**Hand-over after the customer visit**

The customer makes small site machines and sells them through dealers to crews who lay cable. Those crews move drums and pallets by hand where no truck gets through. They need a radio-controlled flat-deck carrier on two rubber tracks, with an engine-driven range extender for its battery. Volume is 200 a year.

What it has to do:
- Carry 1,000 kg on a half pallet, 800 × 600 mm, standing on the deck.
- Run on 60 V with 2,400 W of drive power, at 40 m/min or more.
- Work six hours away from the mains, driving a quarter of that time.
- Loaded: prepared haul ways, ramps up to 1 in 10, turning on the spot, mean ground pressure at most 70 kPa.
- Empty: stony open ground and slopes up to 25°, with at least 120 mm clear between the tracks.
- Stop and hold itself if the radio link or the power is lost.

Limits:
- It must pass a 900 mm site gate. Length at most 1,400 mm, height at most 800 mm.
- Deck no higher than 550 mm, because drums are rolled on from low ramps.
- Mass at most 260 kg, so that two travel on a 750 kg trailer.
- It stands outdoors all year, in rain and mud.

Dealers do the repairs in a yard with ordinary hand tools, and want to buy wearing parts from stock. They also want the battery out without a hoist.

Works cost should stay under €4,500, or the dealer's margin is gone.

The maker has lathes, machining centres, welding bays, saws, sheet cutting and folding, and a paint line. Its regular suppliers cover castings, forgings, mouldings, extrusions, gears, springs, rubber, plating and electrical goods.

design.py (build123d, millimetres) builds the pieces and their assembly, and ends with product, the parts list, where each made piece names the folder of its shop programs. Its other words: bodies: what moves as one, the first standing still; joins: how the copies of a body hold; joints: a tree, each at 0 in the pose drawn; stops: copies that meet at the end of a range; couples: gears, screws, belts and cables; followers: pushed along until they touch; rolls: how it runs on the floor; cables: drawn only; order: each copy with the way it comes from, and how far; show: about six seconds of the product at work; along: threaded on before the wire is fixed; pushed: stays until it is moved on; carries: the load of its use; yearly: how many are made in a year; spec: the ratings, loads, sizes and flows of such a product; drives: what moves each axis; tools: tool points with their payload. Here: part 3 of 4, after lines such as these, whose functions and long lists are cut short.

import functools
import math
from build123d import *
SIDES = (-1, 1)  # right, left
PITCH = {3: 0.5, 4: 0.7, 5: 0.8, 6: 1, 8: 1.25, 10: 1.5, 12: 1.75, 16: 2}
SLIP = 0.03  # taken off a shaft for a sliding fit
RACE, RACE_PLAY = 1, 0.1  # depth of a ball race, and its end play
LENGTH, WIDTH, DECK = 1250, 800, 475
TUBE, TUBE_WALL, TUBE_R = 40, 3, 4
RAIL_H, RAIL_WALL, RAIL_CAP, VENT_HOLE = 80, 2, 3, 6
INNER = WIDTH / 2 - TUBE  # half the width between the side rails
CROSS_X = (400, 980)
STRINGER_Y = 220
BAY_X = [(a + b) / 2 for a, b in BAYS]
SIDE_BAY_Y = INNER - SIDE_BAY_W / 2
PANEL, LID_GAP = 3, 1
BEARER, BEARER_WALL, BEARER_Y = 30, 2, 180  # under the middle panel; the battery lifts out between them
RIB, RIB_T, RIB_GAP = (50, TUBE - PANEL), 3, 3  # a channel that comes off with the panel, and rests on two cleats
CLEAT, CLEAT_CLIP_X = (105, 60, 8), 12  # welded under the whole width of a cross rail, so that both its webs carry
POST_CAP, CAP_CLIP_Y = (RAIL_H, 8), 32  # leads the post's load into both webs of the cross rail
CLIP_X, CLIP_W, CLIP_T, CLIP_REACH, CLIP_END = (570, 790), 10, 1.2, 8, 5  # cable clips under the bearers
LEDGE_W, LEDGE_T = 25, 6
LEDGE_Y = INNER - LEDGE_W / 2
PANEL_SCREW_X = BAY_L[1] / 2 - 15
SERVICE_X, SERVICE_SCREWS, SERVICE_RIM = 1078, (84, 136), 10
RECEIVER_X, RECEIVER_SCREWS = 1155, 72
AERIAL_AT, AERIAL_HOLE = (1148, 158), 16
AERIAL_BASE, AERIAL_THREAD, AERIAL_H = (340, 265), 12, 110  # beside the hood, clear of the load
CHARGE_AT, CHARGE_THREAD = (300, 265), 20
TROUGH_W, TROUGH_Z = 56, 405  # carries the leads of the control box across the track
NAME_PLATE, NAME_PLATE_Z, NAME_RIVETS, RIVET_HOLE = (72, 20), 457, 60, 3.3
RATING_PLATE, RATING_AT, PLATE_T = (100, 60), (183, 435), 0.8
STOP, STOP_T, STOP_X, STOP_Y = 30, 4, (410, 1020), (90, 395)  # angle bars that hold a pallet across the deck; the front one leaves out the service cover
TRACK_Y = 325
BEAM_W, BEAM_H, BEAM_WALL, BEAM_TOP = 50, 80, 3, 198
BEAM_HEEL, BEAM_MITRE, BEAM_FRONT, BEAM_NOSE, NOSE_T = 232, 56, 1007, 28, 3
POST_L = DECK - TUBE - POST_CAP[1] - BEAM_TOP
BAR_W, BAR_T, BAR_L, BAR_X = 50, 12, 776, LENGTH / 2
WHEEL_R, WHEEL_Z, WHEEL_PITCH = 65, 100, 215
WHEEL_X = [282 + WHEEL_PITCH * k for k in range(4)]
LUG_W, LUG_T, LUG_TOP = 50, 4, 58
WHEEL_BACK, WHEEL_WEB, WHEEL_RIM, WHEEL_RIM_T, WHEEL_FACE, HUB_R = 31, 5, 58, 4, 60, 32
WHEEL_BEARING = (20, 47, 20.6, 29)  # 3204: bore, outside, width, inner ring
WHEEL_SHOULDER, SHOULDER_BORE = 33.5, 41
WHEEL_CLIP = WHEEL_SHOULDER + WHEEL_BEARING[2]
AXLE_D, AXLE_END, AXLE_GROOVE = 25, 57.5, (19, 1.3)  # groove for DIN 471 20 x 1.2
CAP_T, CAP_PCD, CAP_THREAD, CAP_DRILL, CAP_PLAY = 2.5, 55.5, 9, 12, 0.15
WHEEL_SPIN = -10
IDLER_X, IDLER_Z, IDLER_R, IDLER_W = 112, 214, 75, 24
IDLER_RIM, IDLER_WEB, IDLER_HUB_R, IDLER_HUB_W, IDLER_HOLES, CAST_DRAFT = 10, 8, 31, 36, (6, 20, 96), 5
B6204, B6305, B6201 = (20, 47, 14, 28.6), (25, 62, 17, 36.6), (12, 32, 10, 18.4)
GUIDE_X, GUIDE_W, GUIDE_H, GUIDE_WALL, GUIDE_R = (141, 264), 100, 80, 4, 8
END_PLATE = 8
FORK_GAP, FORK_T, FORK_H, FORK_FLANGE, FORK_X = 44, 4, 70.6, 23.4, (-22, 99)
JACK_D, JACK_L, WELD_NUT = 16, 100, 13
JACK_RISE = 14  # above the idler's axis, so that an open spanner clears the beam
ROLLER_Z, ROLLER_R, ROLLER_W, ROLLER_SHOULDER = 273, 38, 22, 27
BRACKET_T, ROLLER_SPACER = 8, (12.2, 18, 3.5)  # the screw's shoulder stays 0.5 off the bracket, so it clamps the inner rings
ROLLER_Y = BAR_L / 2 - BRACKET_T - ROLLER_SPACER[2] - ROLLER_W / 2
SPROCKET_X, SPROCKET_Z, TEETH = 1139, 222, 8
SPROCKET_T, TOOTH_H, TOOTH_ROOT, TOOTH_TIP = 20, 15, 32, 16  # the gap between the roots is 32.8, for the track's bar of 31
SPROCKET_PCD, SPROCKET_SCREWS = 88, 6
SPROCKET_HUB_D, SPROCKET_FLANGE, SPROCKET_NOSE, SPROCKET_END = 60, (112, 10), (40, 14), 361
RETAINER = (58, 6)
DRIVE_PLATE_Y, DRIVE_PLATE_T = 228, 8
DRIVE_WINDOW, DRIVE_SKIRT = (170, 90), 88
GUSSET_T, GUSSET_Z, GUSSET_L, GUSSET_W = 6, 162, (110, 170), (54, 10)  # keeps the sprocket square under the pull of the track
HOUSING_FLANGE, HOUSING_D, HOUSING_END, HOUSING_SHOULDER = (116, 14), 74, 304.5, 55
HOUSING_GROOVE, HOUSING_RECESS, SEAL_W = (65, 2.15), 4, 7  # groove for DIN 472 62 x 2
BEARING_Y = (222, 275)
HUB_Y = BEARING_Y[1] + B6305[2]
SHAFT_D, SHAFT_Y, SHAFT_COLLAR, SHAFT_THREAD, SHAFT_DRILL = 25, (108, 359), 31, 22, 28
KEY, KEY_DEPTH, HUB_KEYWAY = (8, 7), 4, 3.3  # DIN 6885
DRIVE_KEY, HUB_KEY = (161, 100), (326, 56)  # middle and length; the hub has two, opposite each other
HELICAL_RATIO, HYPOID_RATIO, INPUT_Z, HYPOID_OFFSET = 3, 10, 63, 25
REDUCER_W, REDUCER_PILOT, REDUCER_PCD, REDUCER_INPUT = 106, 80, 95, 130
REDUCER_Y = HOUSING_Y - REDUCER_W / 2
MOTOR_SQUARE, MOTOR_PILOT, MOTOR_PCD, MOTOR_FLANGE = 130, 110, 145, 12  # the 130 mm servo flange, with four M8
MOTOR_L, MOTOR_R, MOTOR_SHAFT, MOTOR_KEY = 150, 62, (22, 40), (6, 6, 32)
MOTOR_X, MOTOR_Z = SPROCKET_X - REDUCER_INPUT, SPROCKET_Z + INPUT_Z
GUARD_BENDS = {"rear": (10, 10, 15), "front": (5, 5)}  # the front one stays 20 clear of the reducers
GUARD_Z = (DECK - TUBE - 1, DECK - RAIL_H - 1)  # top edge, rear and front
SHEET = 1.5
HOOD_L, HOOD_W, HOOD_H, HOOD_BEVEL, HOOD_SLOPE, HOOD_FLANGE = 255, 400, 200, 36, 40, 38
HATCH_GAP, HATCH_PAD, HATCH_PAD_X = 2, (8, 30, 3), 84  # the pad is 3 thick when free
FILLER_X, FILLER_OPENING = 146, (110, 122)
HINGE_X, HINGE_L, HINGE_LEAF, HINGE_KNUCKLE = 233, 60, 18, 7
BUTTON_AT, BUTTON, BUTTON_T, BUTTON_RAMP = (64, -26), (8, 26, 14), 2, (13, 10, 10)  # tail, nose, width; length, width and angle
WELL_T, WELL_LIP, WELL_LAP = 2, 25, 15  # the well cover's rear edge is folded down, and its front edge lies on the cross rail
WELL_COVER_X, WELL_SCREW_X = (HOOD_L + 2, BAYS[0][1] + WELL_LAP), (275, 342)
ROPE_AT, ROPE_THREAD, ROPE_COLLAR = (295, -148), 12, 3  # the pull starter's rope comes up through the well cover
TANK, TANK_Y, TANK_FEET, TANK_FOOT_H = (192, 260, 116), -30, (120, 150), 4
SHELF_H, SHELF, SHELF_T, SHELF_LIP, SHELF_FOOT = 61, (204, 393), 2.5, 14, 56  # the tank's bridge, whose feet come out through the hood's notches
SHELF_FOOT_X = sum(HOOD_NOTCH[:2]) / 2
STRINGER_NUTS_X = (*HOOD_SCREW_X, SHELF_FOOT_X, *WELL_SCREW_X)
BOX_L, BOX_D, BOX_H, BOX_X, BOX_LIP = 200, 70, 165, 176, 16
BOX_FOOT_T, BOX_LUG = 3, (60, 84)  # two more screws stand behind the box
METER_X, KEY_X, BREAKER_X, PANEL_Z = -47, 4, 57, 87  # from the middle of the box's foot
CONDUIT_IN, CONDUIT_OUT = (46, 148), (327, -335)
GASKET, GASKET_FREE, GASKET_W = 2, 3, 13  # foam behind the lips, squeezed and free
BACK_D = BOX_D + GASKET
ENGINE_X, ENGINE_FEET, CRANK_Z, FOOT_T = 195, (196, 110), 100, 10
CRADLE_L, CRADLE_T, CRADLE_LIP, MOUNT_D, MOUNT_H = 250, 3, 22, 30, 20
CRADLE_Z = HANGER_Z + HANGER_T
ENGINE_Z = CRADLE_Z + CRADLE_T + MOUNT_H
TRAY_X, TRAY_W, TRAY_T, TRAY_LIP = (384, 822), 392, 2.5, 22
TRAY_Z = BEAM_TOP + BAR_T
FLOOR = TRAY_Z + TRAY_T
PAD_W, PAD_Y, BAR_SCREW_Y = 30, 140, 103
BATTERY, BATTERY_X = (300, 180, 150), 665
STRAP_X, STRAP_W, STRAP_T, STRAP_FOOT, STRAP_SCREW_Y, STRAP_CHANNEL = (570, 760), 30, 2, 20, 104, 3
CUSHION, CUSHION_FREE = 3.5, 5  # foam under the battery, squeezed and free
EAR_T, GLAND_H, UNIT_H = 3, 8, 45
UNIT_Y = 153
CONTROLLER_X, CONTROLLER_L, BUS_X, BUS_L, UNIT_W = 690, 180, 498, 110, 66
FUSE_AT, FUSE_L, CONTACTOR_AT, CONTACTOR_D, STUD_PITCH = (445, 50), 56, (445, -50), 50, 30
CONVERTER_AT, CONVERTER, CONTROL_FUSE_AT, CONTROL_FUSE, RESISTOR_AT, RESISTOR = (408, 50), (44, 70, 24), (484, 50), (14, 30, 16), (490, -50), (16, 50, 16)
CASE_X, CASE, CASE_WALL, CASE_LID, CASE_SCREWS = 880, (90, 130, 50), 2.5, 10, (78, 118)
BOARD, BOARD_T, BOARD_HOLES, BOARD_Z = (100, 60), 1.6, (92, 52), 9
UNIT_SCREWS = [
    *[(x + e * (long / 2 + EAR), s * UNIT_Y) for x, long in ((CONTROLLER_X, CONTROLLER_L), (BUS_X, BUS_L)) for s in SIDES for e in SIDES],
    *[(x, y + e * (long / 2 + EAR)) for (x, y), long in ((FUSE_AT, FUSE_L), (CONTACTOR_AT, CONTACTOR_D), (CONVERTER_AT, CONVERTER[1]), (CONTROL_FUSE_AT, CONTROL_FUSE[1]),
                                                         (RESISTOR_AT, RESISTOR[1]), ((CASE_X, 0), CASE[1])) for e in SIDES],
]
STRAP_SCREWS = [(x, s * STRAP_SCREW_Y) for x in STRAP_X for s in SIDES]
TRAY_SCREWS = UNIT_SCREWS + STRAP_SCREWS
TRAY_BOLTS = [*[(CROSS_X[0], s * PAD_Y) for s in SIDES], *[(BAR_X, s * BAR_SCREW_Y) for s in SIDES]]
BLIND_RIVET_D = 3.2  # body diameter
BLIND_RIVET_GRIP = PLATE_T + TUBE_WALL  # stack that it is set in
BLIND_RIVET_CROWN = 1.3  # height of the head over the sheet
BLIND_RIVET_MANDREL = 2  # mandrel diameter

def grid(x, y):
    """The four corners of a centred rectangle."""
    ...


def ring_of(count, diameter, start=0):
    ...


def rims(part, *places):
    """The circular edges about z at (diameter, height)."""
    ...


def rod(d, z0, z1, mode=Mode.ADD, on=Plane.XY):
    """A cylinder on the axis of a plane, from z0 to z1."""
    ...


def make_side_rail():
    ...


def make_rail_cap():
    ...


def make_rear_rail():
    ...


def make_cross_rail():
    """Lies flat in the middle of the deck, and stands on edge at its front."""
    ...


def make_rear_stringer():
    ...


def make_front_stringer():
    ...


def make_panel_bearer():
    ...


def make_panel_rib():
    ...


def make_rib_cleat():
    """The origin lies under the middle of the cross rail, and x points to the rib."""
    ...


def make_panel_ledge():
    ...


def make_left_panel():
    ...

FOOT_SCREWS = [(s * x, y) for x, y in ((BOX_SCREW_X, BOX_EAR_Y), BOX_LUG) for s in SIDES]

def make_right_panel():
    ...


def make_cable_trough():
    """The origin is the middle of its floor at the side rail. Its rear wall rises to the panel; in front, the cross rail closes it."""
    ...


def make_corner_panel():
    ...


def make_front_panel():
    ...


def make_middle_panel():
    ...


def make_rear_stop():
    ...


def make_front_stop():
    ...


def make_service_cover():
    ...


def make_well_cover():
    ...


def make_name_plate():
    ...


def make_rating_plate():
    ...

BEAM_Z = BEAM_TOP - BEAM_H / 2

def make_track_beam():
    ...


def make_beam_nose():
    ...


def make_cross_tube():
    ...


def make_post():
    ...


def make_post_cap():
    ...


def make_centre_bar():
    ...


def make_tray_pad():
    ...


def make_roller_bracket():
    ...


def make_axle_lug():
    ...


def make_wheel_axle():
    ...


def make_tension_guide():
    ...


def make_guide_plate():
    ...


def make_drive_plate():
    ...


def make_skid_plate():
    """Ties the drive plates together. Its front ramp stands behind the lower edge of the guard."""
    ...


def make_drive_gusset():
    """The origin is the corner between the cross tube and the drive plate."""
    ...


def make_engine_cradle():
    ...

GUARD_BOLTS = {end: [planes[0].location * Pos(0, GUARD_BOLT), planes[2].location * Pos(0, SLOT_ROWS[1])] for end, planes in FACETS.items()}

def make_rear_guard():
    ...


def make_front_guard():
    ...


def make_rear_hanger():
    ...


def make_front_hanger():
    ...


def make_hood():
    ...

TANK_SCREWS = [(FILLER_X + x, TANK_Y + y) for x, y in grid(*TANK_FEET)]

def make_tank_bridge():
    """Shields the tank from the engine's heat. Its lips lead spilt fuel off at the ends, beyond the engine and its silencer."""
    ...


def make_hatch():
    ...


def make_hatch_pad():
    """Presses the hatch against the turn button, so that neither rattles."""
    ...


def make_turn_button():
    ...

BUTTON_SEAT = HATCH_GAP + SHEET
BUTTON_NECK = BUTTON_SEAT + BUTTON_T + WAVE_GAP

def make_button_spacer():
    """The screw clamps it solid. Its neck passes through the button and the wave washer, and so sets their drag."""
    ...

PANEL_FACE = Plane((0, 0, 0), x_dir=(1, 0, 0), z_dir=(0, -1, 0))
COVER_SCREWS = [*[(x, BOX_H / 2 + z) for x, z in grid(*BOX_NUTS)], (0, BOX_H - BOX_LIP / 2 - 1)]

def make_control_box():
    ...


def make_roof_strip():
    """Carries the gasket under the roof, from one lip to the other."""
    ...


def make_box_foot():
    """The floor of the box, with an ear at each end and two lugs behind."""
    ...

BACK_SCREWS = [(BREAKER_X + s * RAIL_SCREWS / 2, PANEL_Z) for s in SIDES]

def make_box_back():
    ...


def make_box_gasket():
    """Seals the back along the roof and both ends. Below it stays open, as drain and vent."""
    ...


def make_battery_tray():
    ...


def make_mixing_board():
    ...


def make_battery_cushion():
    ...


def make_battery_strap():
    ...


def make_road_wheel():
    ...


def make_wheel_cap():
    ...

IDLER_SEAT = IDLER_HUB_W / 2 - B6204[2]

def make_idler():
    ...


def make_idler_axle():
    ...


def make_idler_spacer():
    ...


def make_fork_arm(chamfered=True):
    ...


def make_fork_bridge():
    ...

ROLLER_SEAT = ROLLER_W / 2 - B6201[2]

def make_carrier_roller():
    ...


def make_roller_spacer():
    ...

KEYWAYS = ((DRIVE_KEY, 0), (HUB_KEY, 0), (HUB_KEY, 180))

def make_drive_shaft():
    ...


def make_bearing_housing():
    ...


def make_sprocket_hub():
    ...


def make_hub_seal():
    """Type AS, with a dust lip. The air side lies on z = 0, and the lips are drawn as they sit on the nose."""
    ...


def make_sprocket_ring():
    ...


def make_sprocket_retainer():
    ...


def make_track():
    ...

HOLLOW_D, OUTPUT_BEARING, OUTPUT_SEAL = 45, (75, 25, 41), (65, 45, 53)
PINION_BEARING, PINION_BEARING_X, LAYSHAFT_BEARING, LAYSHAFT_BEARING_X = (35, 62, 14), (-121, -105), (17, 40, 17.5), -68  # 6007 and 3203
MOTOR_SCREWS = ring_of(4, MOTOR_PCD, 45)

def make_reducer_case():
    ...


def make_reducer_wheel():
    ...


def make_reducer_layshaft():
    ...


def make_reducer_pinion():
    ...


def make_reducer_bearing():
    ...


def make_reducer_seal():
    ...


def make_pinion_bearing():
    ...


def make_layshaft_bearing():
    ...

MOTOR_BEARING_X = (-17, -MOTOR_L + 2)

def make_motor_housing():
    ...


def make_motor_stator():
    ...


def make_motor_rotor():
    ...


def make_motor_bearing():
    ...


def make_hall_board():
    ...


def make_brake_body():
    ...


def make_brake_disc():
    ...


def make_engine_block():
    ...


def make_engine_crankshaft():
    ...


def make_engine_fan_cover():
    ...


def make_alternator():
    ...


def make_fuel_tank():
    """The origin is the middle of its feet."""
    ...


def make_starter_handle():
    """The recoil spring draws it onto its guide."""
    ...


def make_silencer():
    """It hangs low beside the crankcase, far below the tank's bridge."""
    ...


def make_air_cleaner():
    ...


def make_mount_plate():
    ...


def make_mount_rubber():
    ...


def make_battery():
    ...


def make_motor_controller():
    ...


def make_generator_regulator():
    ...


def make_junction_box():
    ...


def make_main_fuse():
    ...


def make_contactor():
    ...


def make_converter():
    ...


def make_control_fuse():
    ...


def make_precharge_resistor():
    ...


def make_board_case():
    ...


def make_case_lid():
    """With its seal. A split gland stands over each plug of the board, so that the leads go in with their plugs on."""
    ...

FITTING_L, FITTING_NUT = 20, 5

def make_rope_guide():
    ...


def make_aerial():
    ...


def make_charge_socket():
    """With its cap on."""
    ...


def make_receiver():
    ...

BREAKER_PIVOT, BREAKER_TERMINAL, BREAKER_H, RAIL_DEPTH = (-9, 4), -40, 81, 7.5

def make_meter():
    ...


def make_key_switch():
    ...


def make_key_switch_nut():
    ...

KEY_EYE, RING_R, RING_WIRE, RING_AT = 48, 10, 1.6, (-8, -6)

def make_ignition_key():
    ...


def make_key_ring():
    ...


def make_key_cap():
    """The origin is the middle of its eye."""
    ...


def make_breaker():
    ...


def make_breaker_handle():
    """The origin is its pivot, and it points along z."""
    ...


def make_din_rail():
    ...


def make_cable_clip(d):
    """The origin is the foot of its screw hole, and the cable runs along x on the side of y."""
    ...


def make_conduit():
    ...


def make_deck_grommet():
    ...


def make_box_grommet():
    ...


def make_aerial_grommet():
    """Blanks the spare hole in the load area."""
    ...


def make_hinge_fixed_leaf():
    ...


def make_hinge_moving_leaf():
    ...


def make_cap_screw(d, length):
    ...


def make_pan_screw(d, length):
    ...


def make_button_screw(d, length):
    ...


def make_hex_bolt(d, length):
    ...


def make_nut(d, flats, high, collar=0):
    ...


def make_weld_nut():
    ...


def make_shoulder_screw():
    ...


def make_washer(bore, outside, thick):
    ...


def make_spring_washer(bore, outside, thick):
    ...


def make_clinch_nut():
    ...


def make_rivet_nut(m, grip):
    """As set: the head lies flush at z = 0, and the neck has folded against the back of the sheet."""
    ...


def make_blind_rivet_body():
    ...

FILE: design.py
def make_blind_rivet_mandrel():
    top, tail = 0.3 * BLIND_RIVET_CROWN, -BLIND_RIVET_GRIP - BLIND_RIVET_D
    with BuildPart() as mandrel:
        with Locations((0, 0, (top + tail) / 2)):
            Cylinder(BLIND_RIVET_MANDREL / 2, top - tail)  # broken off inside the head
        with Locations((0, 0, tail - 0.2 * BLIND_RIVET_D)):
            Cylinder(0.46 * BLIND_RIVET_D, 0.4 * BLIND_RIVET_D)
        fillet(mandrel.edges().group_by(Axis.Z)[0], 0.25 * BLIND_RIVET_D)
    return mandrel.part


def make_inner_ring(bore, outside, width, inner):
    with BuildPart() as ring:
        rod(inner, 0, width)
        rod(inner, 0.3 * width, 0.7 * width, Mode.SUBTRACT)
        rod(inner - 2 * RACE, 0, width)
        Hole(bore / 2)
        chamfer(rims(ring, (bore, 0), (bore, width)), 0.5)
    return ring.part


def make_outer_ring(bore, outside, width, inner):
    """With its seals, and its balls as one band that runs in the inner ring's race"""
    with BuildPart() as ring:
        rod(outside, 0, width)
        Hole(inner / 2 + 0.3)
        rod(inner + 1, 0.3 * width + RACE_PLAY, 0.7 * width - RACE_PLAY)
        Hole(inner / 2 - RACE + SLIP)
        chamfer(rims(ring, (outside, 0), (outside, width)), 0.5)
    return ring.part


def make_shaft_circlip(groove, thick, wide, lug):
    with BuildPart() as clip:  # DIN 471
        with BuildSketch():
            with Locations((0, 0.2 * wide)):
                Circle(groove / 2 + 0.8 * wide)
            with Locations((0, -groove / 2 - lug / 4)):
                RectangleRounded(2.8 * lug, 1.5 * lug, 1)
            Circle(groove / 2, mode=Mode.SUBTRACT)
            Rectangle(0.9 * lug, 2 * groove, align=(Align.CENTER, Align.MAX), mode=Mode.SUBTRACT)
        extrude(amount=thick)
    return clip.part


def make_bore_circlip():
    outer = HOUSING_GROOVE[0] / 2
    with BuildPart() as clip:  # DIN 472
        with BuildSketch():
            Circle(outer)
            with Locations((0, -1.1)):
                Circle(outer - 4.4, mode=Mode.SUBTRACT)
            with Locations((0, 4.8 - outer)):
                Rectangle(20, 5)
            Rectangle(7.6, 2 * outer, align=(Align.CENTER, Align.MAX), mode=Mode.SUBTRACT)
        extrude(amount=2)
    return clip.part


def make_parallel_key(length):
    with BuildPart() as key:  # DIN 6885 A
        with BuildSketch():
            SlotOverall(length, KEY[0])
        extrude(amount=KEY[1])
        chamfer(key.faces().sort_by(Axis.Z)[0].edges() + key.faces().sort_by(Axis.Z)[-1].edges(), 0.3)
    return key.part


# Where the copies stand

OVER, ALONG, ACROSS = Rot(180, 0, 0), Rot(0, 90, 0), Rot(0, 0, 90)


def copies(piece, places):
    return [place * piece for place in places]


def outward(x, y, z, way, spin=0):
    """For a round piece whose z points to the left (way 1) or to the right (way -1)."""
    return Location((x, y, z), (-90 * way, 0, 0)) * Rot(0, 0, spin)


def on_edge(x, y, z, thick=0):
    """For a plate that stands lengthwise, with its middle at y."""
    return outward(x, y + thick / 2, z, -1)


def each(places, *offsets):
    return [place * offset for place in places for offset in offsets]


def spots(points, z=0):
    return [Pos(x, y, z) for x, y in points]


def both(place):
    return [place(s) for s in SIDES]


TRACKS_Y = both(lambda s: s * TRACK_Y)
WHEELS = [outward(x, y, WHEEL_Z, e, WHEEL_SPIN) for y in TRACKS_Y for x in WHEEL_X for e in SIDES]
IDLERS = both(lambda s: outward(IDLER_X, s * TRACK_Y, IDLER_Z, s))
IDLER_ENDS = [outward(IDLER_X, y, IDLER_Z, e) for y in TRACKS_Y for e in SIDES]
BRIDGES = [Pos(IDLER_X + FORK_X[1], y, IDLER_Z) * ALONG for y in TRACKS_Y]
GUIDE_ENDS = [Pos(GUIDE_X[1], y, IDLER_Z) * ALONG for y in TRACKS_Y]
JACKS, WELD_NUTS = [each(places, Pos(-JACK_RISE, 0)) for places in (BRIDGES, GUIDE_ENDS)]
ROLLERS = both(lambda s: outward(BAR_X, s * ROLLER_Y, ROLLER_Z, s))
ROLLER_OUTSIDE = BAR_L / 2 - ROLLER_Y
DRIVES = both(lambda s: outward(SPROCKET_X, 0, SPROCKET_Z, s))
REDUCERS = both(lambda s: Pos(SPROCKET_X, s * REDUCER_Y, SPROCKET_Z))
KEYS = [Rot(0, 0, turn) * Pos(SHAFT_D / 2 - KEY_DEPTH, 0, z) * ALONG for (z, _), turn in KEYWAYS]
MOTORS = both(lambda s: Pos(MOTOR_X, s * REDUCER_Y, MOTOR_Z))
GUARDS = [Pos(0, 0, GUARD_Z[0]), Location((LENGTH, 0, GUARD_Z[1]), (0, 0, 180))]
HANGERS = {end: each([place], *both(lambda s: Pos(0, s * STRINGER_Y))) for end, place in zip(GUARD_BENDS, GUARDS)}
GUARD_FIXINGS = [place for end, hangers in HANGERS.items() for place in each(hangers, *GUARD_BOLTS[end])]
ENGINE = Pos(ENGINE_X, 0, ENGINE_Z)
MOUNTS = each([Pos(ENGINE_X, 0, ENGINE_Z - MOUNT_H)], *spots(grid(*ENGINE_FEET)))
BOX = Pos(BOX_X, -INNER, DECK)
FASCIA = BOX * PANEL_FACE.location
BACK = FASCIA * Pos(0, 0, -BACK_D - SHEET)
KEY_AT, BREAKER_AT = FASCIA * Pos(KEY_X, PANEL_Z), FASCIA * Pos(BREAKER_X, PANEL_Z)
HANDLE_OFF = 30
ROOF = DECK + HOOD_H
BUTTON_FOOT = Pos(*BUTTON_AT, ROOF)
TANK_AT, CASE_AT = Pos(FILLER_X, TANK_Y, DECK + SHELF_H), Pos(CASE_X, 0, FLOOR)
REAR_FACE = Plane((0, 0, NAME_PLATE_Z), x_dir=(0, -1, 0), z_dir=(-1, 0, 0)).location
RIVETS = both(lambda s: REAR_FACE * Pos(s * NAME_RIVETS / 2, 0, PLATE_T))
UNDER_DECK, UNDER_PANEL = DECK - TUBE / 2, DECK - PANEL
COVER_HOLES = [*[(x, s * STRINGER_Y) for x in STRINGER_NUTS_X for s in SIDES], *[(SERVICE_X + x, y) for x, y in grid(*SERVICE_SCREWS)]]
COVER_T = {SHELF_FOOT_X: SHELF_T, **{x: WELL_T for x in WELL_SCREW_X}}  # under the screws, where it is more than the hood's sheet

FOOT_HOLES = [(BOX_X + x, y - INNER) for x, y in FOOT_SCREWS]
POST_CAPS = both(lambda s: Pos(CROSS_X[0], s * STRINGER_Y, DECK - TUBE - POST_CAP[1] / 2) * Rot(0, 0, 90 + 90 * s))
CLEATS = [Pos(x, 0, DECK - TUBE - CLEAT[2] / 2) * Rot(0, 0, 180 * k) for k, x in enumerate(CROSS_X)]
CLIPS = [Pos(x, s * BEARER_Y, UNDER_PANEL - BEARER) * OVER * Rot(0, 0, 90 - 90 * s) for s in SIDES for x in CLIP_X]
CAP_CLIPS = each(POST_CAPS, Pos(0, CAP_CLIP_Y, -POST_CAP[1] / 2) * OVER * Rot(0, 0, 180))
CLEAT_CLIPS = [cleat * Pos(CLEAT_CLIP_X, 0, -CLEAT[2] / 2) * OVER * Rot(0, 0, turn) for cleat, turn in zip(CLEATS, (-90, 180))]
THIN_CABLE, THICK_CABLE, HARNESS = 6.5, 10, 14
WASHER_4, WASHER_8, WASHER_10, WASHER_12, WAVE_WASHER = (4.3, 12, 1), (8.4, 16, 1.6), (10.5, 20, 2), (13, 37, 3), (6.4, 12, 0.5)
SPRING_WASHER = (8.1, 14.8, 2)

AT = {
    "Side rail": both(lambda s: Pos(LENGTH / 2, s * (WIDTH - TUBE) / 2, DECK - RAIL_H / 2)),
    "Rail cap": [Pos(x, s * (WIDTH - TUBE) / 2, DECK - RAIL_H / 2) * ALONG for x in (0, LENGTH - RAIL_CAP) for s in SIDES],
    "Rear rail": [Pos(TUBE / 2, 0, UNDER_DECK) * ACROSS],
    "Cross rail": [*[Pos(x, 0, UNDER_DECK) * ACROSS for x in CROSS_X], Pos(LENGTH - TUBE / 2, 0, DECK - RAIL_H / 2) * ACROSS * Rot(90, 0, 0)],
    "Rear stringer": both(lambda s: Pos(BAY_X[0], s * STRINGER_Y, UNDER_DECK)),
    "Front stringer": both(lambda s: Pos(BAY_X[2], s * STRINGER_Y, UNDER_DECK)),
    "Panel bearer": [Pos(BAY_X[1], y, UNDER_PANEL - BEARER / 2) for y in (-BEARER_Y, BEARER_Y)],
    "Panel ledge": both(lambda s: Pos(BAY_X[1], s * LEDGE_Y, UNDER_PANEL - LEDGE_T / 2)),
    "Rib cleat": CLEATS,
    "Left panel": [Pos(BAY_X[0], SIDE_BAY_Y, UNDER_PANEL)],
    "Right panel": [Pos(BAY_X[0], -SIDE_BAY_Y, UNDER_PANEL)],
    "Cable trough": [Pos(CONDUIT_OUT[0], -INNER, TROUGH_Z)],
    "Corner panel": both(lambda s: Pos(BAY_X[2], s * SIDE_BAY_Y, UNDER_PANEL)),
    "Front panel": [Pos(BAY_X[2], 0, UNDER_PANEL)],
    "Rear stop": [Location((STOP_X[0], 0, DECK), (0, 0, 180))],
    "Front stop": both(lambda s: Pos(STOP_X[1], s * sum(STOP_Y) / 2, DECK)),
    "Post": both(lambda s: Pos(CROSS_X[0], s * STRINGER_Y, BEAM_TOP + POST_L / 2) * ALONG),
    "Post cap": POST_CAPS,
    "Drive plate": both(lambda s: on_edge(SPROCKET_X, s * (DRIVE_PLATE_Y + DRIVE_PLATE_T / 2), SPROCKET_Z)),
    "Drive gusset": both(lambda s: Pos(CROSS_X[1] + TUBE / 2, s * (DRIVE_PLATE_Y + DRIVE_PLATE_T), GUSSET_Z + GUSSET_T / 2) * Rot(90 - 90 * s, 0, 0)),
    "Skid plate": [Pos(SPROCKET_X, 0, SPROCKET_Z - DRIVE_SKIRT)],
    "Cross tube": [Pos(x, 0, BEAM_TOP - TUBE / 2) * ACROSS for x in CROSS_X],
    "Track beam": [Pos(0, y, BEAM_Z) for y in TRACKS_Y],
    "Beam nose": [Pos(BEAM_FRONT, y, BEAM_Z) for y in TRACKS_Y],
    "Centre bar": [Pos(BAR_X, 0, BEAM_TOP + BAR_T / 2) * ACROSS],
    "Tray pad": both(lambda s: Pos(CROSS_X[0], s * PAD_Y, BEAM_TOP + BAR_T / 2)),
    "Roller bracket": both(lambda s: on_edge(BAR_X, s * (BAR_L - BRACKET_T) / 2, ROLLER_Z, BRACKET_T)),
    "Axle lug": [on_edge(x, y + e * (BEAM_W + LUG_T) / 2, WHEEL_Z, LUG_T) for y in TRACKS_Y for x in WHEEL_X for e in SIDES],
    "Wheel axle": [on_edge(x, y, WHEEL_Z) for y in TRACKS_Y for x in WHEEL_X],
    "Rear hanger": HANGERS["rear"],
    "Front hanger": HANGERS["front"],
    "Engine cradle": [Pos(ENGINE_X, 0, CRADLE_Z)],
    "Tension guide": [Pos(GUIDE_X[0], y, IDLER_Z) for y in TRACKS_Y],
    "Guide plate": GUIDE_ENDS,
    "Weld nut": each(WELD_NUTS, OVER),
    "Deck rivet nut": spots(COVER_HOLES + FOOT_HOLES, DECK),
    "Clip rivet nut": CLIPS,
    "Thin cable clip": [*CLIPS[:2], CLEAT_CLIPS[1]],
    "Thick cable clip": [CAP_CLIPS[1], CLEAT_CLIPS[0]],
    "Harness clip": [*CLIPS[2:], CAP_CLIPS[0]],
    "Clip screw": each(CLIPS, Pos(0, 0, 2 * CLIP_T)),
    "Short clip screw": each(CAP_CLIPS + CLEAT_CLIPS, Pos(0, 0, 2 * CLIP_T)),
    # Running gear
    "Road wheel": WHEELS,
    "Wheel bearing inner ring": each(WHEELS, Pos(0, 0, WHEEL_SHOULDER)),
    "Wheel bearing outer ring": each(WHEELS, Pos(0, 0, WHEEL_SHOULDER)),
    "Wheel circlip": each(WHEELS, Pos(0, 0, WHEEL_CLIP)),
    "Wheel cap": WHEELS,
    "Wheel cap screw": each(WHEELS, *spots(ring_of(3, CAP_PCD), WHEEL_FACE + CAP_T)),
    "Idler": IDLERS,
    "Idler axle": IDLERS,
    "Idler bearing inner ring": each(IDLER_ENDS, Pos(0, 0, IDLER_SEAT)),
    "Idler bearing outer ring": each(IDLER_ENDS, Pos(0, 0, IDLER_SEAT)),
    "Idler spacer": each(IDLER_ENDS, Pos(0, 0, IDLER_HUB_W / 2)),
    "Idler washer": each(IDLER_ENDS, Pos(0, 0, FORK_GAP / 2 + FORK_T)),
    "Idler screw": each(IDLER_ENDS, Pos(0, 0, FORK_GAP / 2 + FORK_T + WASHER_12[2])),
    "Fork arm": each(IDLER_ENDS, Pos(0, 0, FORK_GAP / 2)),
    "Fork bridge": BRIDGES,
    "Tension screw": each(JACKS, Pos(0, 0, JACK_L)),
    "Tension lock nut": each(WELD_NUTS, Pos(0, 0, END_PLATE)),
    "Carrier roller": ROLLERS,
    "Roller bearing inner ring": each(ROLLERS, Pos(0, 0, -ROLLER_W / 2), Pos(0, 0, ROLLER_SEAT)),
    "Roller bearing outer ring": each(ROLLERS, Pos(0, 0, -ROLLER_W / 2), Pos(0, 0, ROLLER_SEAT)),
    "Roller spacer": each(ROLLERS, Pos(0, 0, ROLLER_W / 2)),
    "Roller shim": each(ROLLERS, Pos(0, 0, -ROLLER_SEAT)),
    "Roller screw": each(ROLLERS, Pos(0, 0, -ROLLER_W / 2) * OVER),
    "Roller washer": each(ROLLERS, Pos(0, 0, ROLLER_OUTSIDE)),
    "Roller nut": each(ROLLERS, Pos(0, 0, ROLLER_OUTSIDE + WASHER_10[2])),
    "Track": [on_edge(0, y, 0) for y in TRACKS_Y],
    # Drives
    "Bearing housing": DRIVES,
    "Drive shaft": DRIVES,
    "Drive bearing inner ring": each(DRIVES, *[Pos(0, 0, z) for z in BEARING_Y]),
    "Drive bearing outer ring": each(DRIVES, *[Pos(0, 0, z) for z in BEARING_Y]),
    "Housing circlip": each(DRIVES, Pos(0, 0, HUB_Y)),
    "Hub seal": each(DRIVES, Pos(0, 0, HOUSING_END) * OVER),
    "Drive key": each(DRIVES, KEYS[0]),
    "Hub key": each(DRIVES, *KEYS[1:]),
    "Reducer screw": each(DRIVES, *spots(ring_of(4, REDUCER_PCD, 45), DRIVE_PLATE_Y + DRIVE_PLATE_T)),
    "Sprocket hub": DRIVES,
    "Sprocket ring": each(DRIVES, Pos(0, 0, TRACK_Y)),
    "Sprocket screw": each(DRIVES, *each(spots(ring_of(SPROCKET_SCREWS, SPROCKET_PCD), TRACK_Y - SPROCKET_T / 2), OVER)),
    "Sprocket retainer": each(DRIVES, Pos(0, 0, SPROCKET_END)),
    "Retainer screw": each(DRIVES, Pos(0, 0, SPROCKET_END + RETAINER[1])),
    "Reducer case": REDUCERS,
    "Reducer wheel": REDUCERS,
    "Reducer layshaft": REDUCERS,
    "Reducer pinion": REDUCERS,
    "Reducer bearing": each(REDUCERS, *both(lambda e: outward(0, e * OUTPUT_BEARING[1], 0, e))),
    "Reducer seal": each(REDUCERS, *both(lambda e: outward(0, e * OUTPUT_SEAL[1], 0, e))),
    "Layshaft bearing": each(REDUCERS, Pos(LAYSHAFT_BEARING_X, 0, HYPOID_OFFSET) * ALONG),
    "Pinion bearing": each(REDUCERS, *[Pos(x, 0, INPUT_Z) * ALONG for x in PINION_BEARING_X]),
    "Motor housing": MOTORS,
    "Motor stator": MOTORS,
    "Motor rotor": MOTORS,
    "Motor bearing": each(MOTORS, *[Pos(x, 0, 0) * ALONG for x in MOTOR_BEARING_X]),
    "Hall board": each(MOTORS, Pos(18 - MOTOR_L, 0, 0) * ALONG),
    "Brake body": MOTORS,
    "Brake disc": MOTORS,
    "Motor screw": each(each(MOTORS, ALONG), *each(spots(MOTOR_SCREWS, -MOTOR_FLANGE), OVER)),
    # Generator
    **{name: [ENGINE] for name in ("Engine block", "Engine crankshaft", "Engine fan cover", "Alternator", "Silencer", "Air cleaner")},
    "Tank bridge": [Pos(0, 0, DECK)],
    "Fuel tank": [TANK_AT],
    "Tank screw": each(spots(TANK_SCREWS, DECK + SHELF_H - SHELF_T), OVER),
    "Rope guide": [Pos(*ROPE_AT, DECK + WELL_T)],
    "Rope guide nut": [Pos(*ROPE_AT, DECK) * OVER],
    "Starter handle": [Pos(*ROPE_AT, DECK + WELL_T + ROPE_COLLAR)],
    "Mount rubber": MOUNTS,
    "Mount plate": each(MOUNTS, Pos(), Pos(0, 0, MOUNT_H) * OVER),
    "Mount nut": [*each(MOUNTS, Pos(0, 0, -CRADLE_T) * OVER), *each(MOUNTS, Pos(0, 0, MOUNT_H + FOOT_T))],
    # Battery bay
    "Battery tray": [Pos(0, 0, TRAY_Z)],
    "Tray screw": spots(TRAY_BOLTS, FLOOR),
    "Tray rivet nut": spots(TRAY_SCREWS, FLOOR),
    "Battery cushion": [Pos(x, 0, FLOOR) for x in STRAP_X],
    "Battery": [Pos(BATTERY_X, 0, FLOOR + CUSHION)],
    "Battery strap": [Pos(x, 0, FLOOR) for x in STRAP_X],
    "Strap screw": spots(STRAP_SCREWS, FLOOR + STRAP_T),
    "Motor controller": both(lambda s: Pos(CONTROLLER_X, s * UNIT_Y, FLOOR)),
    "Junction box": [Pos(BUS_X, -UNIT_Y, FLOOR)],
    "Generator regulator": [Pos(BUS_X, UNIT_Y, FLOOR)],
    "Main fuse": [Pos(*FUSE_AT, FLOOR)],
    "Contactor": [Pos(*CONTACTOR_AT, FLOOR)],
    "Precharge resistor": [Pos(*RESISTOR_AT, FLOOR)],
    "Converter": [Pos(*CONVERTER_AT, FLOOR)],
    "Control fuse": [Pos(*CONTROL_FUSE_AT, FLOOR)],
    "Board case": [CASE_AT],
    "Mixing board": [CASE_AT * Pos(0, 0, BOARD_Z) * ACROSS],
    "Board screw": each([CASE_AT * ACROSS], *spots(grid(*BOARD_HOLES), BOARD_Z + BOARD_T)),
    "Case lid": [CASE_AT],
    "Lid screw": each([CASE_AT], *spots(grid(*CASE_SCREWS), CASE[2])),
    "Unit screw": spots(UNIT_SCREWS, FLOOR + EAR_T),
    "Receiver": [Pos(RECEIVER_X, 0, UNDER_PANEL)],
    "Receiver screw": both(lambda s: Pos(RECEIVER_X, s * RECEIVER_SCREWS / 2, DECK)),
    "Aerial grommet": [Pos(*AERIAL_AT, DECK)],
    "Aerial": [Pos(*AERIAL_BASE, DECK)],
    "Aerial nut": [Pos(*AERIAL_BASE, UNDER_PANEL) * OVER],
    "Charge socket": [Pos(*CHARGE_AT, DECK)],
    "Charge socket nut": [Pos(*CHARGE_AT, UNDER_PANEL) * OVER],
    # Covers
    "Middle panel": [Pos(BAY_X[1], 0, UNDER_PANEL)],
    "Panel rib": [Pos(BAY_X[1], 0, UNDER_PANEL - RIB[1])],
    "Panel screw": each([Pos(BAY_X[1], 0, DECK)], *spots(grid(2 * PANEL_SCREW_X, 2 * LEDGE_Y))),
    "Service cover": [Pos(SERVICE_X, 0, DECK)],
    "Well cover": [Pos(0, 0, DECK)],
    "Hood": [Pos(0, 0, DECK)],
    "Cover screw": [Pos(x, y, DECK + COVER_T.get(x, SHEET)) for x, y in COVER_HOLES],
    "Hatch pad": [Pos(HATCH_PAD_X, 0, ROOF)],
    "Hatch": [Pos(0, 0, ROOF + HATCH_GAP)],
    "Hinge fixed leaf": [Pos(HINGE_X, 0, ROOF)],
    "Hinge moving leaf": [Pos(HINGE_X, 0, ROOF)],
    "Button spacer": [BUTTON_FOOT],
    "Turn button": [BUTTON_FOOT * Pos(0, 0, BUTTON_SEAT)],
    "Button washer": [BUTTON_FOOT * Pos(0, 0, BUTTON_SEAT + BUTTON_T)],
    "Button cap washer": [BUTTON_FOOT * Pos(0, 0, BUTTON_NECK)],
    "Button screw": [BUTTON_FOOT * Pos(0, 0, BUTTON_NECK + WASHER_4[2])],
    "Button nut": [Pos(*BUTTON_AT, ROOF - SHEET) * OVER],
    "Rear guard": GUARDS[:1],
    "Front guard": GUARDS[1:],
    "Guard washer": each(GUARD_FIXINGS, OVER),
    "Guard spring washer": each(GUARD_FIXINGS, OVER * Pos(0, 0, WASHER_8[2])),
    "Guard bolt": each(GUARD_FIXINGS, OVER * Pos(0, 0, WASHER_8[2] + SPRING_WASHER[2])),
    "Name plate": [REAR_FACE],
    "Blind rivet body": RIVETS,
    "Blind rivet mandrel": RIVETS,
    "Rating plate": [outward(RATING_AT[0], -WIDTH / 2, RATING_AT[1], -1)],
    # Control box
    "Control box": [BOX],
    "Box foot": [BOX],
    "Roof strip": [FASCIA * Pos(0, 0, -BOX_D)],
    "Foot screw": spots(FOOT_HOLES, DECK + BOX_FOOT_T),
    "Clinch nut": each([BACK], *spots(COVER_SCREWS, 2 * SHEET + GASKET)),
    "Meter": [FASCIA * Pos(METER_X, PANEL_Z)],
    "Key switch": [KEY_AT],
    "Key switch nut": [KEY_AT],
    "Ignition key": [KEY_AT],
    "Key ring": [KEY_AT * Pos(*RING_AT, KEY_EYE)],
    "Key cap": [KEY_AT * Pos(RING_AT[0], RING_AT[1] - RING_R, KEY_EYE)],
    "Box back": [BACK],
    "Box gasket": [BACK * Pos(0, 0, SHEET)],
    "Box screw": each([BACK], *each(spots(COVER_SCREWS + BACK_SCREWS), OVER)),
    "Box nut": each([BACK], *spots(BACK_SCREWS, SHEET + 1)),
    "DIN rail": [BACK * Pos(BREAKER_X, PANEL_Z, SHEET)],
    "Breaker": [BREAKER_AT],
    "Breaker handle": [BREAKER_AT * Pos(0, *BREAKER_PIVOT) * Rot(HANDLE_OFF, 0, 0)],
    "Box grommet": [BOX * Pos(BOX_L / 2, *CONDUIT_IN) * ALONG],
    "Deck grommet": [Pos(*CONDUIT_OUT, DECK)],
    "Conduit": [Pos()],
}

if __name__ == "__main__":
    assembly = Compound(children=[
        *copies(make_side_rail(), AT["Side rail"]),  # Side rail
        *copies(make_rail_cap(), AT["Rail cap"]),  # Rail cap
        *copies(make_rear_rail(), AT["Rear rail"]),  # Rear rail
        *copies(make_cross_rail(), AT["Cross rail"]),  # Cross rail
        *copies(make_rear_stringer(), AT["Rear stringer"]),  # Rear stringer
        *copies(make_front_stringer(), AT["Front stringer"]),  # Front stringer
        *copies(make_panel_bearer(), AT["Panel bearer"]),  # Panel bearer
        *copies(make_panel_ledge(), AT["Panel ledge"]),  # Panel ledge
        *copies(make_rib_cleat(), AT["Rib cleat"]),  # Rib cleat
        *copies(make_left_panel(), AT["Left panel"]),  # Left panel
        *copies(make_right_panel(), AT["Right panel"]),  # Right panel
        *copies(make_cable_trough(), AT["Cable trough"]),  # Cable trough
        *copies(make_corner_panel(), AT["Corner panel"]),  # Corner panel
        *copies(make_front_panel(), AT["Front panel"]),  # Front panel
        *copies(make_rear_stop(), AT["Rear stop"]),  # Rear stop
        *copies(make_front_stop(), AT["Front stop"]),  # Front stop
        *copies(make_post(), AT["Post"]),  # Post
        *copies(make_post_cap(), AT["Post cap"]),  # Post cap
        *copies(make_drive_plate(), AT["Drive plate"]),  # Drive plate
        *copies(make_drive_gusset(), AT["Drive gusset"]),  # Drive gusset
        *copies(make_skid_plate(), AT["Skid plate"]),  # Skid plate
        *copies(make_cross_tube(), AT["Cross tube"]),  # Cross tube
        *copies(make_track_beam(), AT["Track beam"]),  # Track beam
        *copies(make_beam_nose(), AT["Beam nose"]),  # Beam nose
        *copies(make_centre_bar(), AT["Centre bar"]),  # Centre bar
        *copies(make_tray_pad(), AT["Tray pad"]),  # Tray pad
        *copies(make_roller_bracket(), AT["Roller bracket"]),  # Roller bracket
        *copies(make_axle_lug(), AT["Axle lug"]),  # Axle lug
        *copies(make_wheel_axle(), AT["Wheel axle"]),  # Wheel axle
        *copies(make_rear_hanger(), AT["Rear hanger"]),  # Rear hanger
        *copies(make_front_hanger(), AT["Front hanger"]),  # Front hanger
        *copies(make_engine_cradle(), AT["Engine cradle"]),  # Engine cradle
        *copies(make_tension_guide(), AT["Tension guide"]),  # Tension guide
        *copies(make_guide_plate(), AT["Guide plate"]),  # Guide plate
        *copies(make_weld_nut(), AT["Weld nut"]),  # Weld nut
        *copies(make_rivet_nut(5, PANEL), AT["Deck rivet nut"]),  # Deck rivet nut
        *copies(make_rivet_nut(4, BEARER_WALL), AT["Clip rivet nut"]),  # Clip rivet nut
        *copies(make_cable_clip(THIN_CABLE), AT["Thin cable clip"]),  # Thin cable clip
        *copies(make_cable_clip(THICK_CABLE), AT["Thick cable clip"]),  # Thick cable clip
        *copies(make_cable_clip(HARNESS), AT["Harness clip"]),  # Harness clip
        *copies(make_pan_screw(4, 12), AT["Clip screw"]),  # Clip screw
        *copies(make_pan_screw(4, 8), AT["Short clip screw"]),  # Short clip screw
        *copies(make_road_wheel(), AT["Road wheel"]),  # Road wheel
        *copies(make_inner_ring(*WHEEL_BEARING), AT["Wheel bearing inner ring"]),  # Wheel bearing inner ring
        *copies(make_outer_ring(*WHEEL_BEARING), AT["Wheel bearing outer ring"]),  # Wheel bearing outer ring
        *copies(make_shaft_circlip(AXLE_GROOVE[0], 1.2, 2.6, 4), AT["Wheel circlip"]),  # Wheel circlip
        *copies(make_wheel_cap(), AT["Wheel cap"]),  # Wheel cap
        *copies(make_button_screw(4, 8), AT["Wheel cap screw"]),  # Wheel cap screw
        *copies(make_idler(), AT["Idler"]),  # Idler
        *copies(make_idler_axle(), AT["Idler axle"]),  # Idler axle
        *copies(make_inner_ring(*B6204), AT["Idler bearing inner ring"]),  # Idler bearing inner ring
        *copies(make_outer_ring(*B6204), AT["Idler bearing outer ring"]),  # Idler bearing outer ring
        *copies(make_idler_spacer(), AT["Idler spacer"]),  # Idler spacer
        *copies(make_washer(*WASHER_12), AT["Idler washer"]),  # Idler washer
        *copies(make_cap_screw(12, 20), AT["Idler screw"]),  # Idler screw
        *copies(make_fork_arm(), AT["Fork arm"]),  # Fork arm
        *copies(make_fork_bridge(), AT["Fork bridge"]),  # Fork bridge
        *copies(make_hex_bolt(JACK_D, JACK_L), AT["Tension screw"]),  # Tension screw
        *copies(make_nut(JACK_D, 24, 8), AT["Tension lock nut"]),  # Tension lock nut
        *copies(make_carrier_roller(), AT["Carrier roller"]),  # Carrier roller
        *copies(make_inner_ring(*B6201), AT["Roller bearing inner ring"]),  # Roller bearing inner ring
        *copies(make_outer_ring(*B6201), AT["Roller bearing outer ring"]),  # Roller bearing outer ring
        *copies(make_roller_spacer(), AT["Roller spacer"]),  # Roller spacer
        *copies(make_washer(*ROLLER_SPACER[:2], 2 * ROLLER_SEAT), AT["Roller shim"]),  # Roller shim
        *copies(make_shoulder_screw(), AT["Roller screw"]),  # Roller screw
        *copies(make_washer(*WASHER_10), AT["Roller washer"]),  # Roller washer
        *copies(make_nut(10, 16, 5), AT["Roller nut"]),  # Roller nut
        *copies(make_track(), AT["Track"]),  # Track
        *copies(make_bearing_housing(), AT["Bearing housing"]),  # Bearing housing
        *copies(make_drive_shaft(), AT["Drive shaft"]),  # Drive shaft
        *copies(make_inner_ring(*B6305), AT["Drive bearing inner ring"]),  # Drive bearing inner ring
        *copies(make_outer_ring(*B6305), AT["Drive bearing outer ring"]),  # Drive bearing outer ring
        *copies(make_bore_circlip(), AT["Housing circlip"]),  # Housing circlip
        *copies(make_hub_seal(), AT["Hub seal"]),  # Hub seal
        *copies(make_parallel_key(DRIVE_KEY[1]), AT["Drive key"]),  # Drive key
        *copies(make_parallel_key(HUB_KEY[1]), AT["Hub key"]),  # Hub key
        *copies(make_cap_screw(8, 35), AT["Reducer screw"]),  # Reducer screw
        *copies(make_sprocket_hub(), AT["Sprocket hub"]),  # Sprocket hub
        *copies(make_sprocket_ring(), AT["Sprocket ring"]),  # Sprocket ring
        *copies(make_cap_screw(8, 30), AT["Sprocket screw"]),  # Sprocket screw
        *copies(make_sprocket_retainer(), AT["Sprocket retainer"]),  # Sprocket retainer
        *copies(make_cap_screw(10, 25), AT["Retainer screw"]),  # Retainer screw
        *copies(make_reducer_case(), AT["Reducer case"]),  # Reducer case
        *copies(make_reducer_wheel(), AT["Reducer wheel"]),  # Reducer wheel
        *copies(make_reducer_layshaft(), AT["Reducer layshaft"]),  # Reducer layshaft
        *copies(make_reducer_pinion(), AT["Reducer pinion"]),  # Reducer pinion
        *copies(make_reducer_bearing(), AT["Reducer bearing"]),  # Reducer bearing
        *copies(make_reducer_seal(), AT["Reducer seal"]),  # Reducer seal
        *copies(make_layshaft_bearing(), AT["Layshaft bearing"]),  # Layshaft bearing
        *copies(make_pinion_bearing(), AT["Pinion bearing"]),  # Pinion bearing
        *copies(make_motor_housing(), AT["Motor housing"]),  # Motor housing
        *copies(make_motor_stator(), AT["Motor stator"]),  # Motor stator
        *copies(make_motor_rotor(), AT["Motor rotor"]),  # Motor rotor
        *copies(make_motor_bearing(), AT["Motor bearing"]),  # Motor bearing
        *copies(make_hall_board(), AT["Hall board"]),  # Hall board
        *copies(make_brake_body(), AT["Brake body"]),  # Brake body
        *copies(make_brake_disc(), AT["Brake disc"]),  # Brake disc
        *copies(make_cap_screw(8, 25), AT["Motor screw"]),  # Motor screw
        *copies(make_engine_block(), AT["Engine block"]),  # Engine block
        *copies(make_engine_crankshaft(), AT["Engine crankshaft"]),  # Engine crankshaft
        *copies(make_engine_fan_cover(), AT["Engine fan cover"]),  # Engine fan cover
        *copies(make_alternator(), AT["Alternator"]),  # Alternator
        *copies(make_silencer(), AT["Silencer"]),  # Silencer
        *copies(make_air_cleaner(), AT["Air cleaner"]),  # Air cleaner
        *copies(make_tank_bridge(), AT["Tank bridge"]),  # Tank bridge
        *copies(make_fuel_tank(), AT["Fuel tank"]),  # Fuel tank
        *copies(make_pan_screw(6, 10), AT["Tank screw"]),  # Tank screw
        *copies(make_rope_guide(), AT["Rope guide"]),  # Rope guide
        *copies(make_nut(ROPE_THREAD, 17, FITTING_NUT), AT["Rope guide nut"]),  # Rope guide nut
        *copies(make_starter_handle(), AT["Starter handle"]),  # Starter handle
        *copies(make_mount_rubber(), AT["Mount rubber"]),  # Mount rubber
        *copies(make_mount_plate(), AT["Mount plate"]),  # Mount plate
        *copies(make_nut(8, 13, 6.8, 2.4), AT["Mount nut"]),  # Mount nut
        *copies(make_battery_tray(), AT["Battery tray"]),  # Battery tray
        *copies(make_pan_screw(6, 12), AT["Tray screw"]),  # Tray screw
        *copies(make_rivet_nut(5, TRAY_T), AT["Tray rivet nut"]),  # Tray rivet nut
        *copies(make_battery_cushion(), AT["Battery cushion"]),  # Battery cushion
        *copies(make_battery(), AT["Battery"]),  # Battery
        *copies(make_battery_strap(), AT["Battery strap"]),  # Battery strap
        *copies(make_pan_screw(5, 12), AT["Strap screw"]),  # Strap screw
        *copies(make_motor_controller(), AT["Motor controller"]),  # Motor controller
        *copies(make_junction_box(), AT["Junction box"]),  # Junction box
        *copies(make_generator_regulator(), AT["Generator regulator"]),  # Generator regulator
        *copies(make_main_fuse(), AT["Main fuse"]),  # Main fuse
        *copies(make_contactor(), AT["Contactor"]),  # Contactor
        *copies(make_precharge_resistor(), AT["Precharge resistor"]),  # Precharge resistor
        *copies(make_converter(), AT["Converter"]),  # Converter
        *copies(make_control_fuse(), AT["Control fuse"]),  # Control fuse
        *copies(make_board_case(), AT["Board case"]),  # Board case
        *copies(make_mixing_board(), AT["Mixing board"]),  # Mixing board
        *copies(make_pan_screw(3, 6), AT["Board screw"]),  # Board screw
        *copies(make_case_lid(), AT["Case lid"]),  # Case lid
        *copies(make_pan_screw(4, 16), AT["Lid screw"]),  # Lid screw
        *copies(make_pan_screw(5, 14), AT["Unit screw"]),  # Unit screw
        *copies(make_receiver(), AT["Receiver"]),  # Receiver
        *copies(make_pan_screw(6, 12), AT["Receiver screw"]),  # Receiver screw
        *copies(make_aerial_grommet(), AT["Aerial grommet"]),  # Aerial grommet
        *copies(make_aerial(), AT["Aerial"]),  # Aerial
        *copies(make_nut(AERIAL_THREAD, 17, FITTING_NUT), AT["Aerial nut"]),  # Aerial nut
        *copies(make_charge_socket(), AT["Charge socket"]),  # Charge socket
        *copies(make_nut(CHARGE_THREAD, 26, FITTING_NUT), AT["Charge socket nut"]),  # Charge socket nut
        *copies(make_middle_panel(), AT["Middle panel"]),  # Middle panel
        *copies(make_panel_rib(), AT["Panel rib"]),  # Panel rib
        *copies(make_pan_screw(6, 10), AT["Panel screw"]),  # Panel screw
        *copies(make_service_cover(), AT["Service cover"]),  # Service cover
        *copies(make_well_cover(), AT["Well cover"]),  # Well cover
        *copies(make_hood(), AT["Hood"]),  # Hood
        *copies(make_pan_screw(5, 12), AT["Cover screw"]),  # Cover screw
        *copies(make_hatch_pad(), AT["Hatch pad"]),  # Hatch pad
        *copies(make_hatch(), AT["Hatch"]),  # Hatch
        *copies(make_hinge_fixed_leaf(), AT["Hinge fixed leaf"]),  # Hinge fixed leaf
        *copies(make_hinge_moving_leaf(), AT["Hinge moving leaf"]),  # Hinge moving leaf

        *copies(make_button_spacer(), AT["Button spacer"]),  # Button spacer
        *copies(make_turn_button(), AT["Turn button"]),  # Turn button
        *copies(make_washer(*WAVE_WASHER), AT["Button washer"]),  # Button washer
        *copies(make_washer(*WASHER_4), AT["Button cap washer"]),  # Button cap washer
        *copies(make_pan_screw(4, 16), AT["Button screw"]),  # Button screw
        *copies(make_nut(4, 7, 3.2, 1.8), AT["Button nut"]),  # Button nut
        *copies(make_rear_guard(), AT["Rear guard"]),  # Rear guard
        *copies(make_front_guard(), AT["Front guard"]),  # Front guard
        *copies(make_washer(*WASHER_8), AT["Guard washer"]),  # Guard washer
        *copies(make_spring_washer(*SPRING_WASHER), AT["Guard spring washer"]),  # Guard spring washer
        *copies(make_hex_bolt(8, 16), AT["Guard bolt"]),  # Guard bolt
        *copies(make_name_plate(), AT["Name plate"]),  # Name plate
        *copies(make_blind_rivet_body(), AT["Blind rivet body"]),  # Blind rivet body
        *copies(make_blind_rivet_mandrel(), AT["Blind rivet mandrel"]),  # Blind rivet mandrel
        *copies(make_rating_plate(), AT["Rating plate"]),  # Rating plate
        *copies(make_control_box(), AT["Control box"]),  # Control box
        *copies(make_box_foot(), AT["Box foot"]),  # Box foot
        *copies(make_roof_strip(), AT["Roof strip"]),  # Roof strip
        *copies(make_pan_screw(5, 14), AT["Foot screw"]),  # Foot screw
        *copies(make_clinch_nut(), AT["Clinch nut"]),  # Clinch nut
        *copies(make_meter(), AT["Meter"]),  # Meter
        *copies(make_key_switch(), AT["Key switch"]),  # Key switch
        *copies(make_key_switch_nut(), AT["Key switch nut"]),  # Key switch nut
        *copies(make_ignition_key(), AT["Ignition key"]),  # Ignition key
        *copies(make_key_ring(), AT["Key ring"]),  # Key ring
        *copies(make_key_cap(), AT["Key cap"]),  # Key cap
        *copies(make_box_back(), AT["Box back"]),  # Box back
        *copies(make_box_gasket(), AT["Box gasket"]),  # Box gasket
        *copies(make_pan_screw(4, 8), AT["Box screw"]),  # Box screw
        *copies(make_nut(4, 7, 3.2, 1.8), AT["Box nut"]),  # Box nut
        *copies(make_din_rail(), AT["DIN rail"]),  # DIN rail
        *copies(make_breaker(), AT["Breaker"]),  # Breaker
        *copies(make_breaker_handle(), AT["Breaker handle"]),  # Breaker handle
        *copies(make_box_grommet(), AT["Box grommet"]),  # Box grommet
        *copies(make_deck_grommet(), AT["Deck grommet"]),  # Deck grommet
        *copies(make_conduit(), AT["Conduit"]),  # Conduit
    ])


def named(*kinds):
    """The names of all copies of these kinds."""
    return [f"{kind}-{k + 1}" for kind in kinds for k in range(len(AT[kind]))]


def share(k, of, *kinds):
    """The copies that belong to the k-th of so many like sets."""
    return [name for kind in kinds for name in named(kind)[k * len(AT[kind]) // of:(k + 1) * len(AT[kind]) // of]]


def point(place, *local):
    return [round(c, 2) for c in (place * Pos(*local)).position]


# Pieces

STEEL, SHEET_STEEL, TURQUOISE, BLACK = "mild steel S235", "steel DC01", "#0f9fc2 paint", "blackened steel"
YELLOW_ZINC, BLACK_ZINC = "#cf9f3f zinc", "#1e1e20 zinc"
FRAME = ["Side rail", "Rail cap", "Rear rail", "Cross rail", "Rear stringer", "Front stringer", "Panel bearer", "Panel ledge", "Left panel", "Right panel",
         "Corner panel", "Front panel", "Post", "Drive plate", "Cross tube", "Track beam", "Centre bar", "Tray pad", "Roller bracket", "Axle lug", "Wheel axle",
         "Tension guide", "Guide plate", "Drive gusset", "Rib cleat", "Post cap", "Skid plate", "Rear stop", "Front stop"]
BENT_FRAME = ["Beam nose", "Rear hanger", "Front hanger", "Engine cradle"]


def made(material, finish, *kinds):
    return {kind: {"folder": kind.lower().replace(" ", "_"), "material": material, "finish": finish} for kind in kinds}


def unit(name, **parts):
    """The parts of one bought unit, each as (material, finish, grams)."""
    return {kind.replace("_", " "): {"bought": name, "material": material, "finish": finish, "grams": grams} for kind, (material, finish, grams) in parts.items()}


def thread(male, d, start, end, pitch=None):
    return {"male": male, "d": d, "pitch": pitch or PITCH[d], "from": list(start), "to": list(end)}


ALUMINIUM, BRIGHT, PLASTIC, RUBBER = ("aluminium", "aluminium"), ("steel", "steel"), ("ABS", "black plastic"), ("rubber", "black rubber")
ZINC = ("steel", "zinc steel")
PIECES = {
    **made("structural steel S355", TURQUOISE, *FRAME, "Middle panel", "Panel rib", "Box foot", "Sprocket retainer"),
    **made(STEEL, TURQUOISE, *BENT_FRAME, "Rear guard", "Front guard", "Battery tray", "Battery strap", "Fork arm", "Fork bridge", "Well cover", "Tank bridge"),
    **made(SHEET_STEEL, TURQUOISE, "Hood", "Hatch", "Service cover", "Control box", "Roof strip", "Box back", "Cable trough"),
    **made("steel C45", YELLOW_ZINC, "Road wheel"),
    **made("free-cutting steel 11SMnPb30", YELLOW_ZINC, "Wheel cap"),
    **made("free-cutting steel 11SMnPb30", "zinc steel", "Idler spacer", "Roller spacer", "Button spacer"),
    **made("ductile iron", YELLOW_ZINC, "Idler"),
    **made("steel C45", BLACK_ZINC, "Idler axle", "Carrier roller", "Sprocket hub", "Bearing housing"),
    **made("alloy steel 42CrMo4", "steel", "Drive shaft"),
    **made("wear steel 450 HB", "black paint", "Sprocket ring"),
    **made("stainless steel 304", "stainless steel", "Turn button"),
    **made("aluminium 5052-H32", "aluminium", "Name plate", "Rating plate"),
    **made("foam", "black rubber", "Hatch pad", "Battery cushion", "Box gasket"),  # soft closed-cell NBR, 50 kPa at a third squeezed, which bears fuel
    **made("FR4", "green plastic", "Mixing board"),
    **unit("rubber track 150 x 72 x 37 with steel cords and cores", Track=(*RUBBER, 11000)),
    **unit("helical-hypoid gear reducer size 063, 30:1, 200 N m and 400 N m for a moment, input to 2800 rpm, 25 mm hollow output, 130 mm servo flange",
           Reducer_case=("aluminium", "grey paint", 3100), Reducer_wheel=(*BRIGHT, 1550), Reducer_layshaft=(*BRIGHT, 400), Reducer_pinion=(*BRIGHT, 200),
           Reducer_bearing=(*BRIGHT, 245), Reducer_seal=(*RUBBER, 25), Layshaft_bearing=(*BRIGHT, 95), Pinion_bearing=(*BRIGHT, 155)),
    **unit("brushless DC motor 60 V 1200 W 2400 rpm, 130 mm flange, with Hall sensors and spring brake 12 V 25 W 4 N m with latching hand release",
           Motor_housing=("aluminium", "black paint", 1600), Motor_stator=("copper", "copper", 2800), Motor_rotor=(*BRIGHT, 1750), Motor_bearing=(*BRIGHT, 130),
           Hall_board=("FR4", "green plastic", 15), Brake_body=("steel", BLACK, 1400), Brake_disc=(*BRIGHT, 130)),
    **unit("petrol range extender 196 cc 4.1 kW, upright cylinder, with decompressor, automatic choke, pull starter and 60 V starter-alternator",
           Engine_block=(*ALUMINIUM, 9500), Engine_crankshaft=(*BRIGHT, 7000), Engine_fan_cover=("steel", "black paint", 1300), Alternator=(*ALUMINIUM, 3600),
           Silencer=("steel", BLACK, 1200), Air_cleaner=(*ZINC, 450)),
    **unit("steel fuel tank 5 L with vented cap, tap and four M6 feet", Fuel_tank=("steel", "red paint", 1500)),
    **unit("pull starter handle with brass rope guide M12 x 1", Rope_guide=("brass", "brass", 20), Rope_guide_nut=(*ZINC, 4), Starter_handle=("PA6", "black plastic", 25)),
    **unit("rubber buffer mount 30 x 20 M8, two studs 20 mm", Mount_rubber=(*RUBBER, 14), Mount_plate=(*ZINC, 18)),
    **unit("lithium battery pack 60 V 28 Ah with protection circuit, thermistor, data port and charge port, IP65", Battery=("ABS", "dark grey plastic", 11000)),
    **unit("brushless motor controller 60 V 60 A peak, reversing, IP65", Motor_controller=(*ALUMINIUM, 800)),
    **unit("generator regulator and starter 60 V 50 A, with charge limit by the battery's data, IP65", Generator_regulator=(*ALUMINIUM, 600)),
    **unit("junction box with bus bars 150 A, IP65", Junction_box=(*PLASTIC, 350)),
    **unit("fuse 100 A 80 V in sealed holder with terminal boots, IP65", Main_fuse=(*PLASTIC, 80)),
    **unit("fuse 5 A 125 V DC, 5 x 20, in sealed holder", Control_fuse=(*PLASTIC, 15)),
    **unit("sealed DC contactor 150 A with auxiliary contact and terminal boots, coil 12 V 6 W", Contactor=(*PLASTIC, 380)),
    **unit("aluminium-clad resistor 100 ohm 50 W, potted", Precharge_resistor=(*ALUMINIUM, 35)),
    **unit("enclosure 130 x 90 x 50 with ears, threaded inserts, lid seal and eight split cable glands, IP65", Board_case=(*PLASTIC, 85), Case_lid=(*PLASTIC, 65)),
    **unit("flexible whip aerial 2.4 GHz, 110 mm, with M12 stud, IP67", Aerial=(*RUBBER, 30), Aerial_nut=(*ZINC, 4)),
    **unit("charging socket 2 poles 80 V 10 A, M20, with cap and moulded lead, IP67", Charge_socket=(*PLASTIC, 25), Charge_socket_nut=(*ZINC, 8)),
    **unit("radio receiver 12 V 1 W, 6 channels, with stop relay 10 A and M6 inserts, IP65", Receiver=(*PLASTIC, 150)),
    **unit("DC-DC converter 60 V to 12 V 10 A, potted, IP67", Converter=(*ALUMINIUM, 130)),
    **unit("battery meter 8 to 100 V, snap-in 48 x 29", Meter=(*PLASTIC, 20)),
    **unit("key switch 22 mm, 60 V 5 A, with key and weather cap", Key_switch=("zinc", "black plastic", 60), Key_switch_nut=(*ZINC, 8), Ignition_key=(*PLASTIC, 14),
           Key_ring=(*BRIGHT, 1), Key_cap=(*PLASTIC, 6)),
    **unit("DC circuit breaker 2 poles 63 A, 125 V a pole", Breaker=("PA6", "white plastic", 220), Breaker_handle=("PA6", "red plastic", 4)),
    **unit("DIN rail 35 x 7.5, 48 long", DIN_rail=(*ZINC, 15)),
    **unit("corrugated conduit 18.5 mm", Conduit=("PA6", "black plastic", 25)),
    **unit("rubber grommet 22 x 18 for 3 mm sheet", Deck_grommet=(*RUBBER, 2)),
    **unit("rubber grommet 22 x 18 for 1.5 mm sheet", Box_grommet=(*RUBBER, 2)),
    **unit("blind rubber grommet 16", Aerial_grommet=(*RUBBER, 2)),
    **unit("weld-on butt hinge 60 x 36 x 2", Hinge_fixed_leaf=("steel", TURQUOISE, 28), Hinge_moving_leaf=("steel", TURQUOISE, 21)),
    **unit("double-row ball bearing 3204-2RS, 20 x 47 x 20.6", Wheel_bearing_inner_ring=(*BRIGHT, 50), Wheel_bearing_outer_ring=(*BRIGHT, 110)),
    **unit("ball bearing 6305-2RS, 25 x 62 x 17", Drive_bearing_inner_ring=(*BRIGHT, 70), Drive_bearing_outer_ring=(*BRIGHT, 160)),
    **unit("ball bearing 6204-2RS, 20 x 47 x 14", Idler_bearing_inner_ring=(*BRIGHT, 34), Idler_bearing_outer_ring=(*BRIGHT, 72)),
    **unit("ball bearing 6201-2RS, 12 x 32 x 10", Roller_bearing_inner_ring=(*BRIGHT, 11), Roller_bearing_outer_ring=(*BRIGHT, 26)),
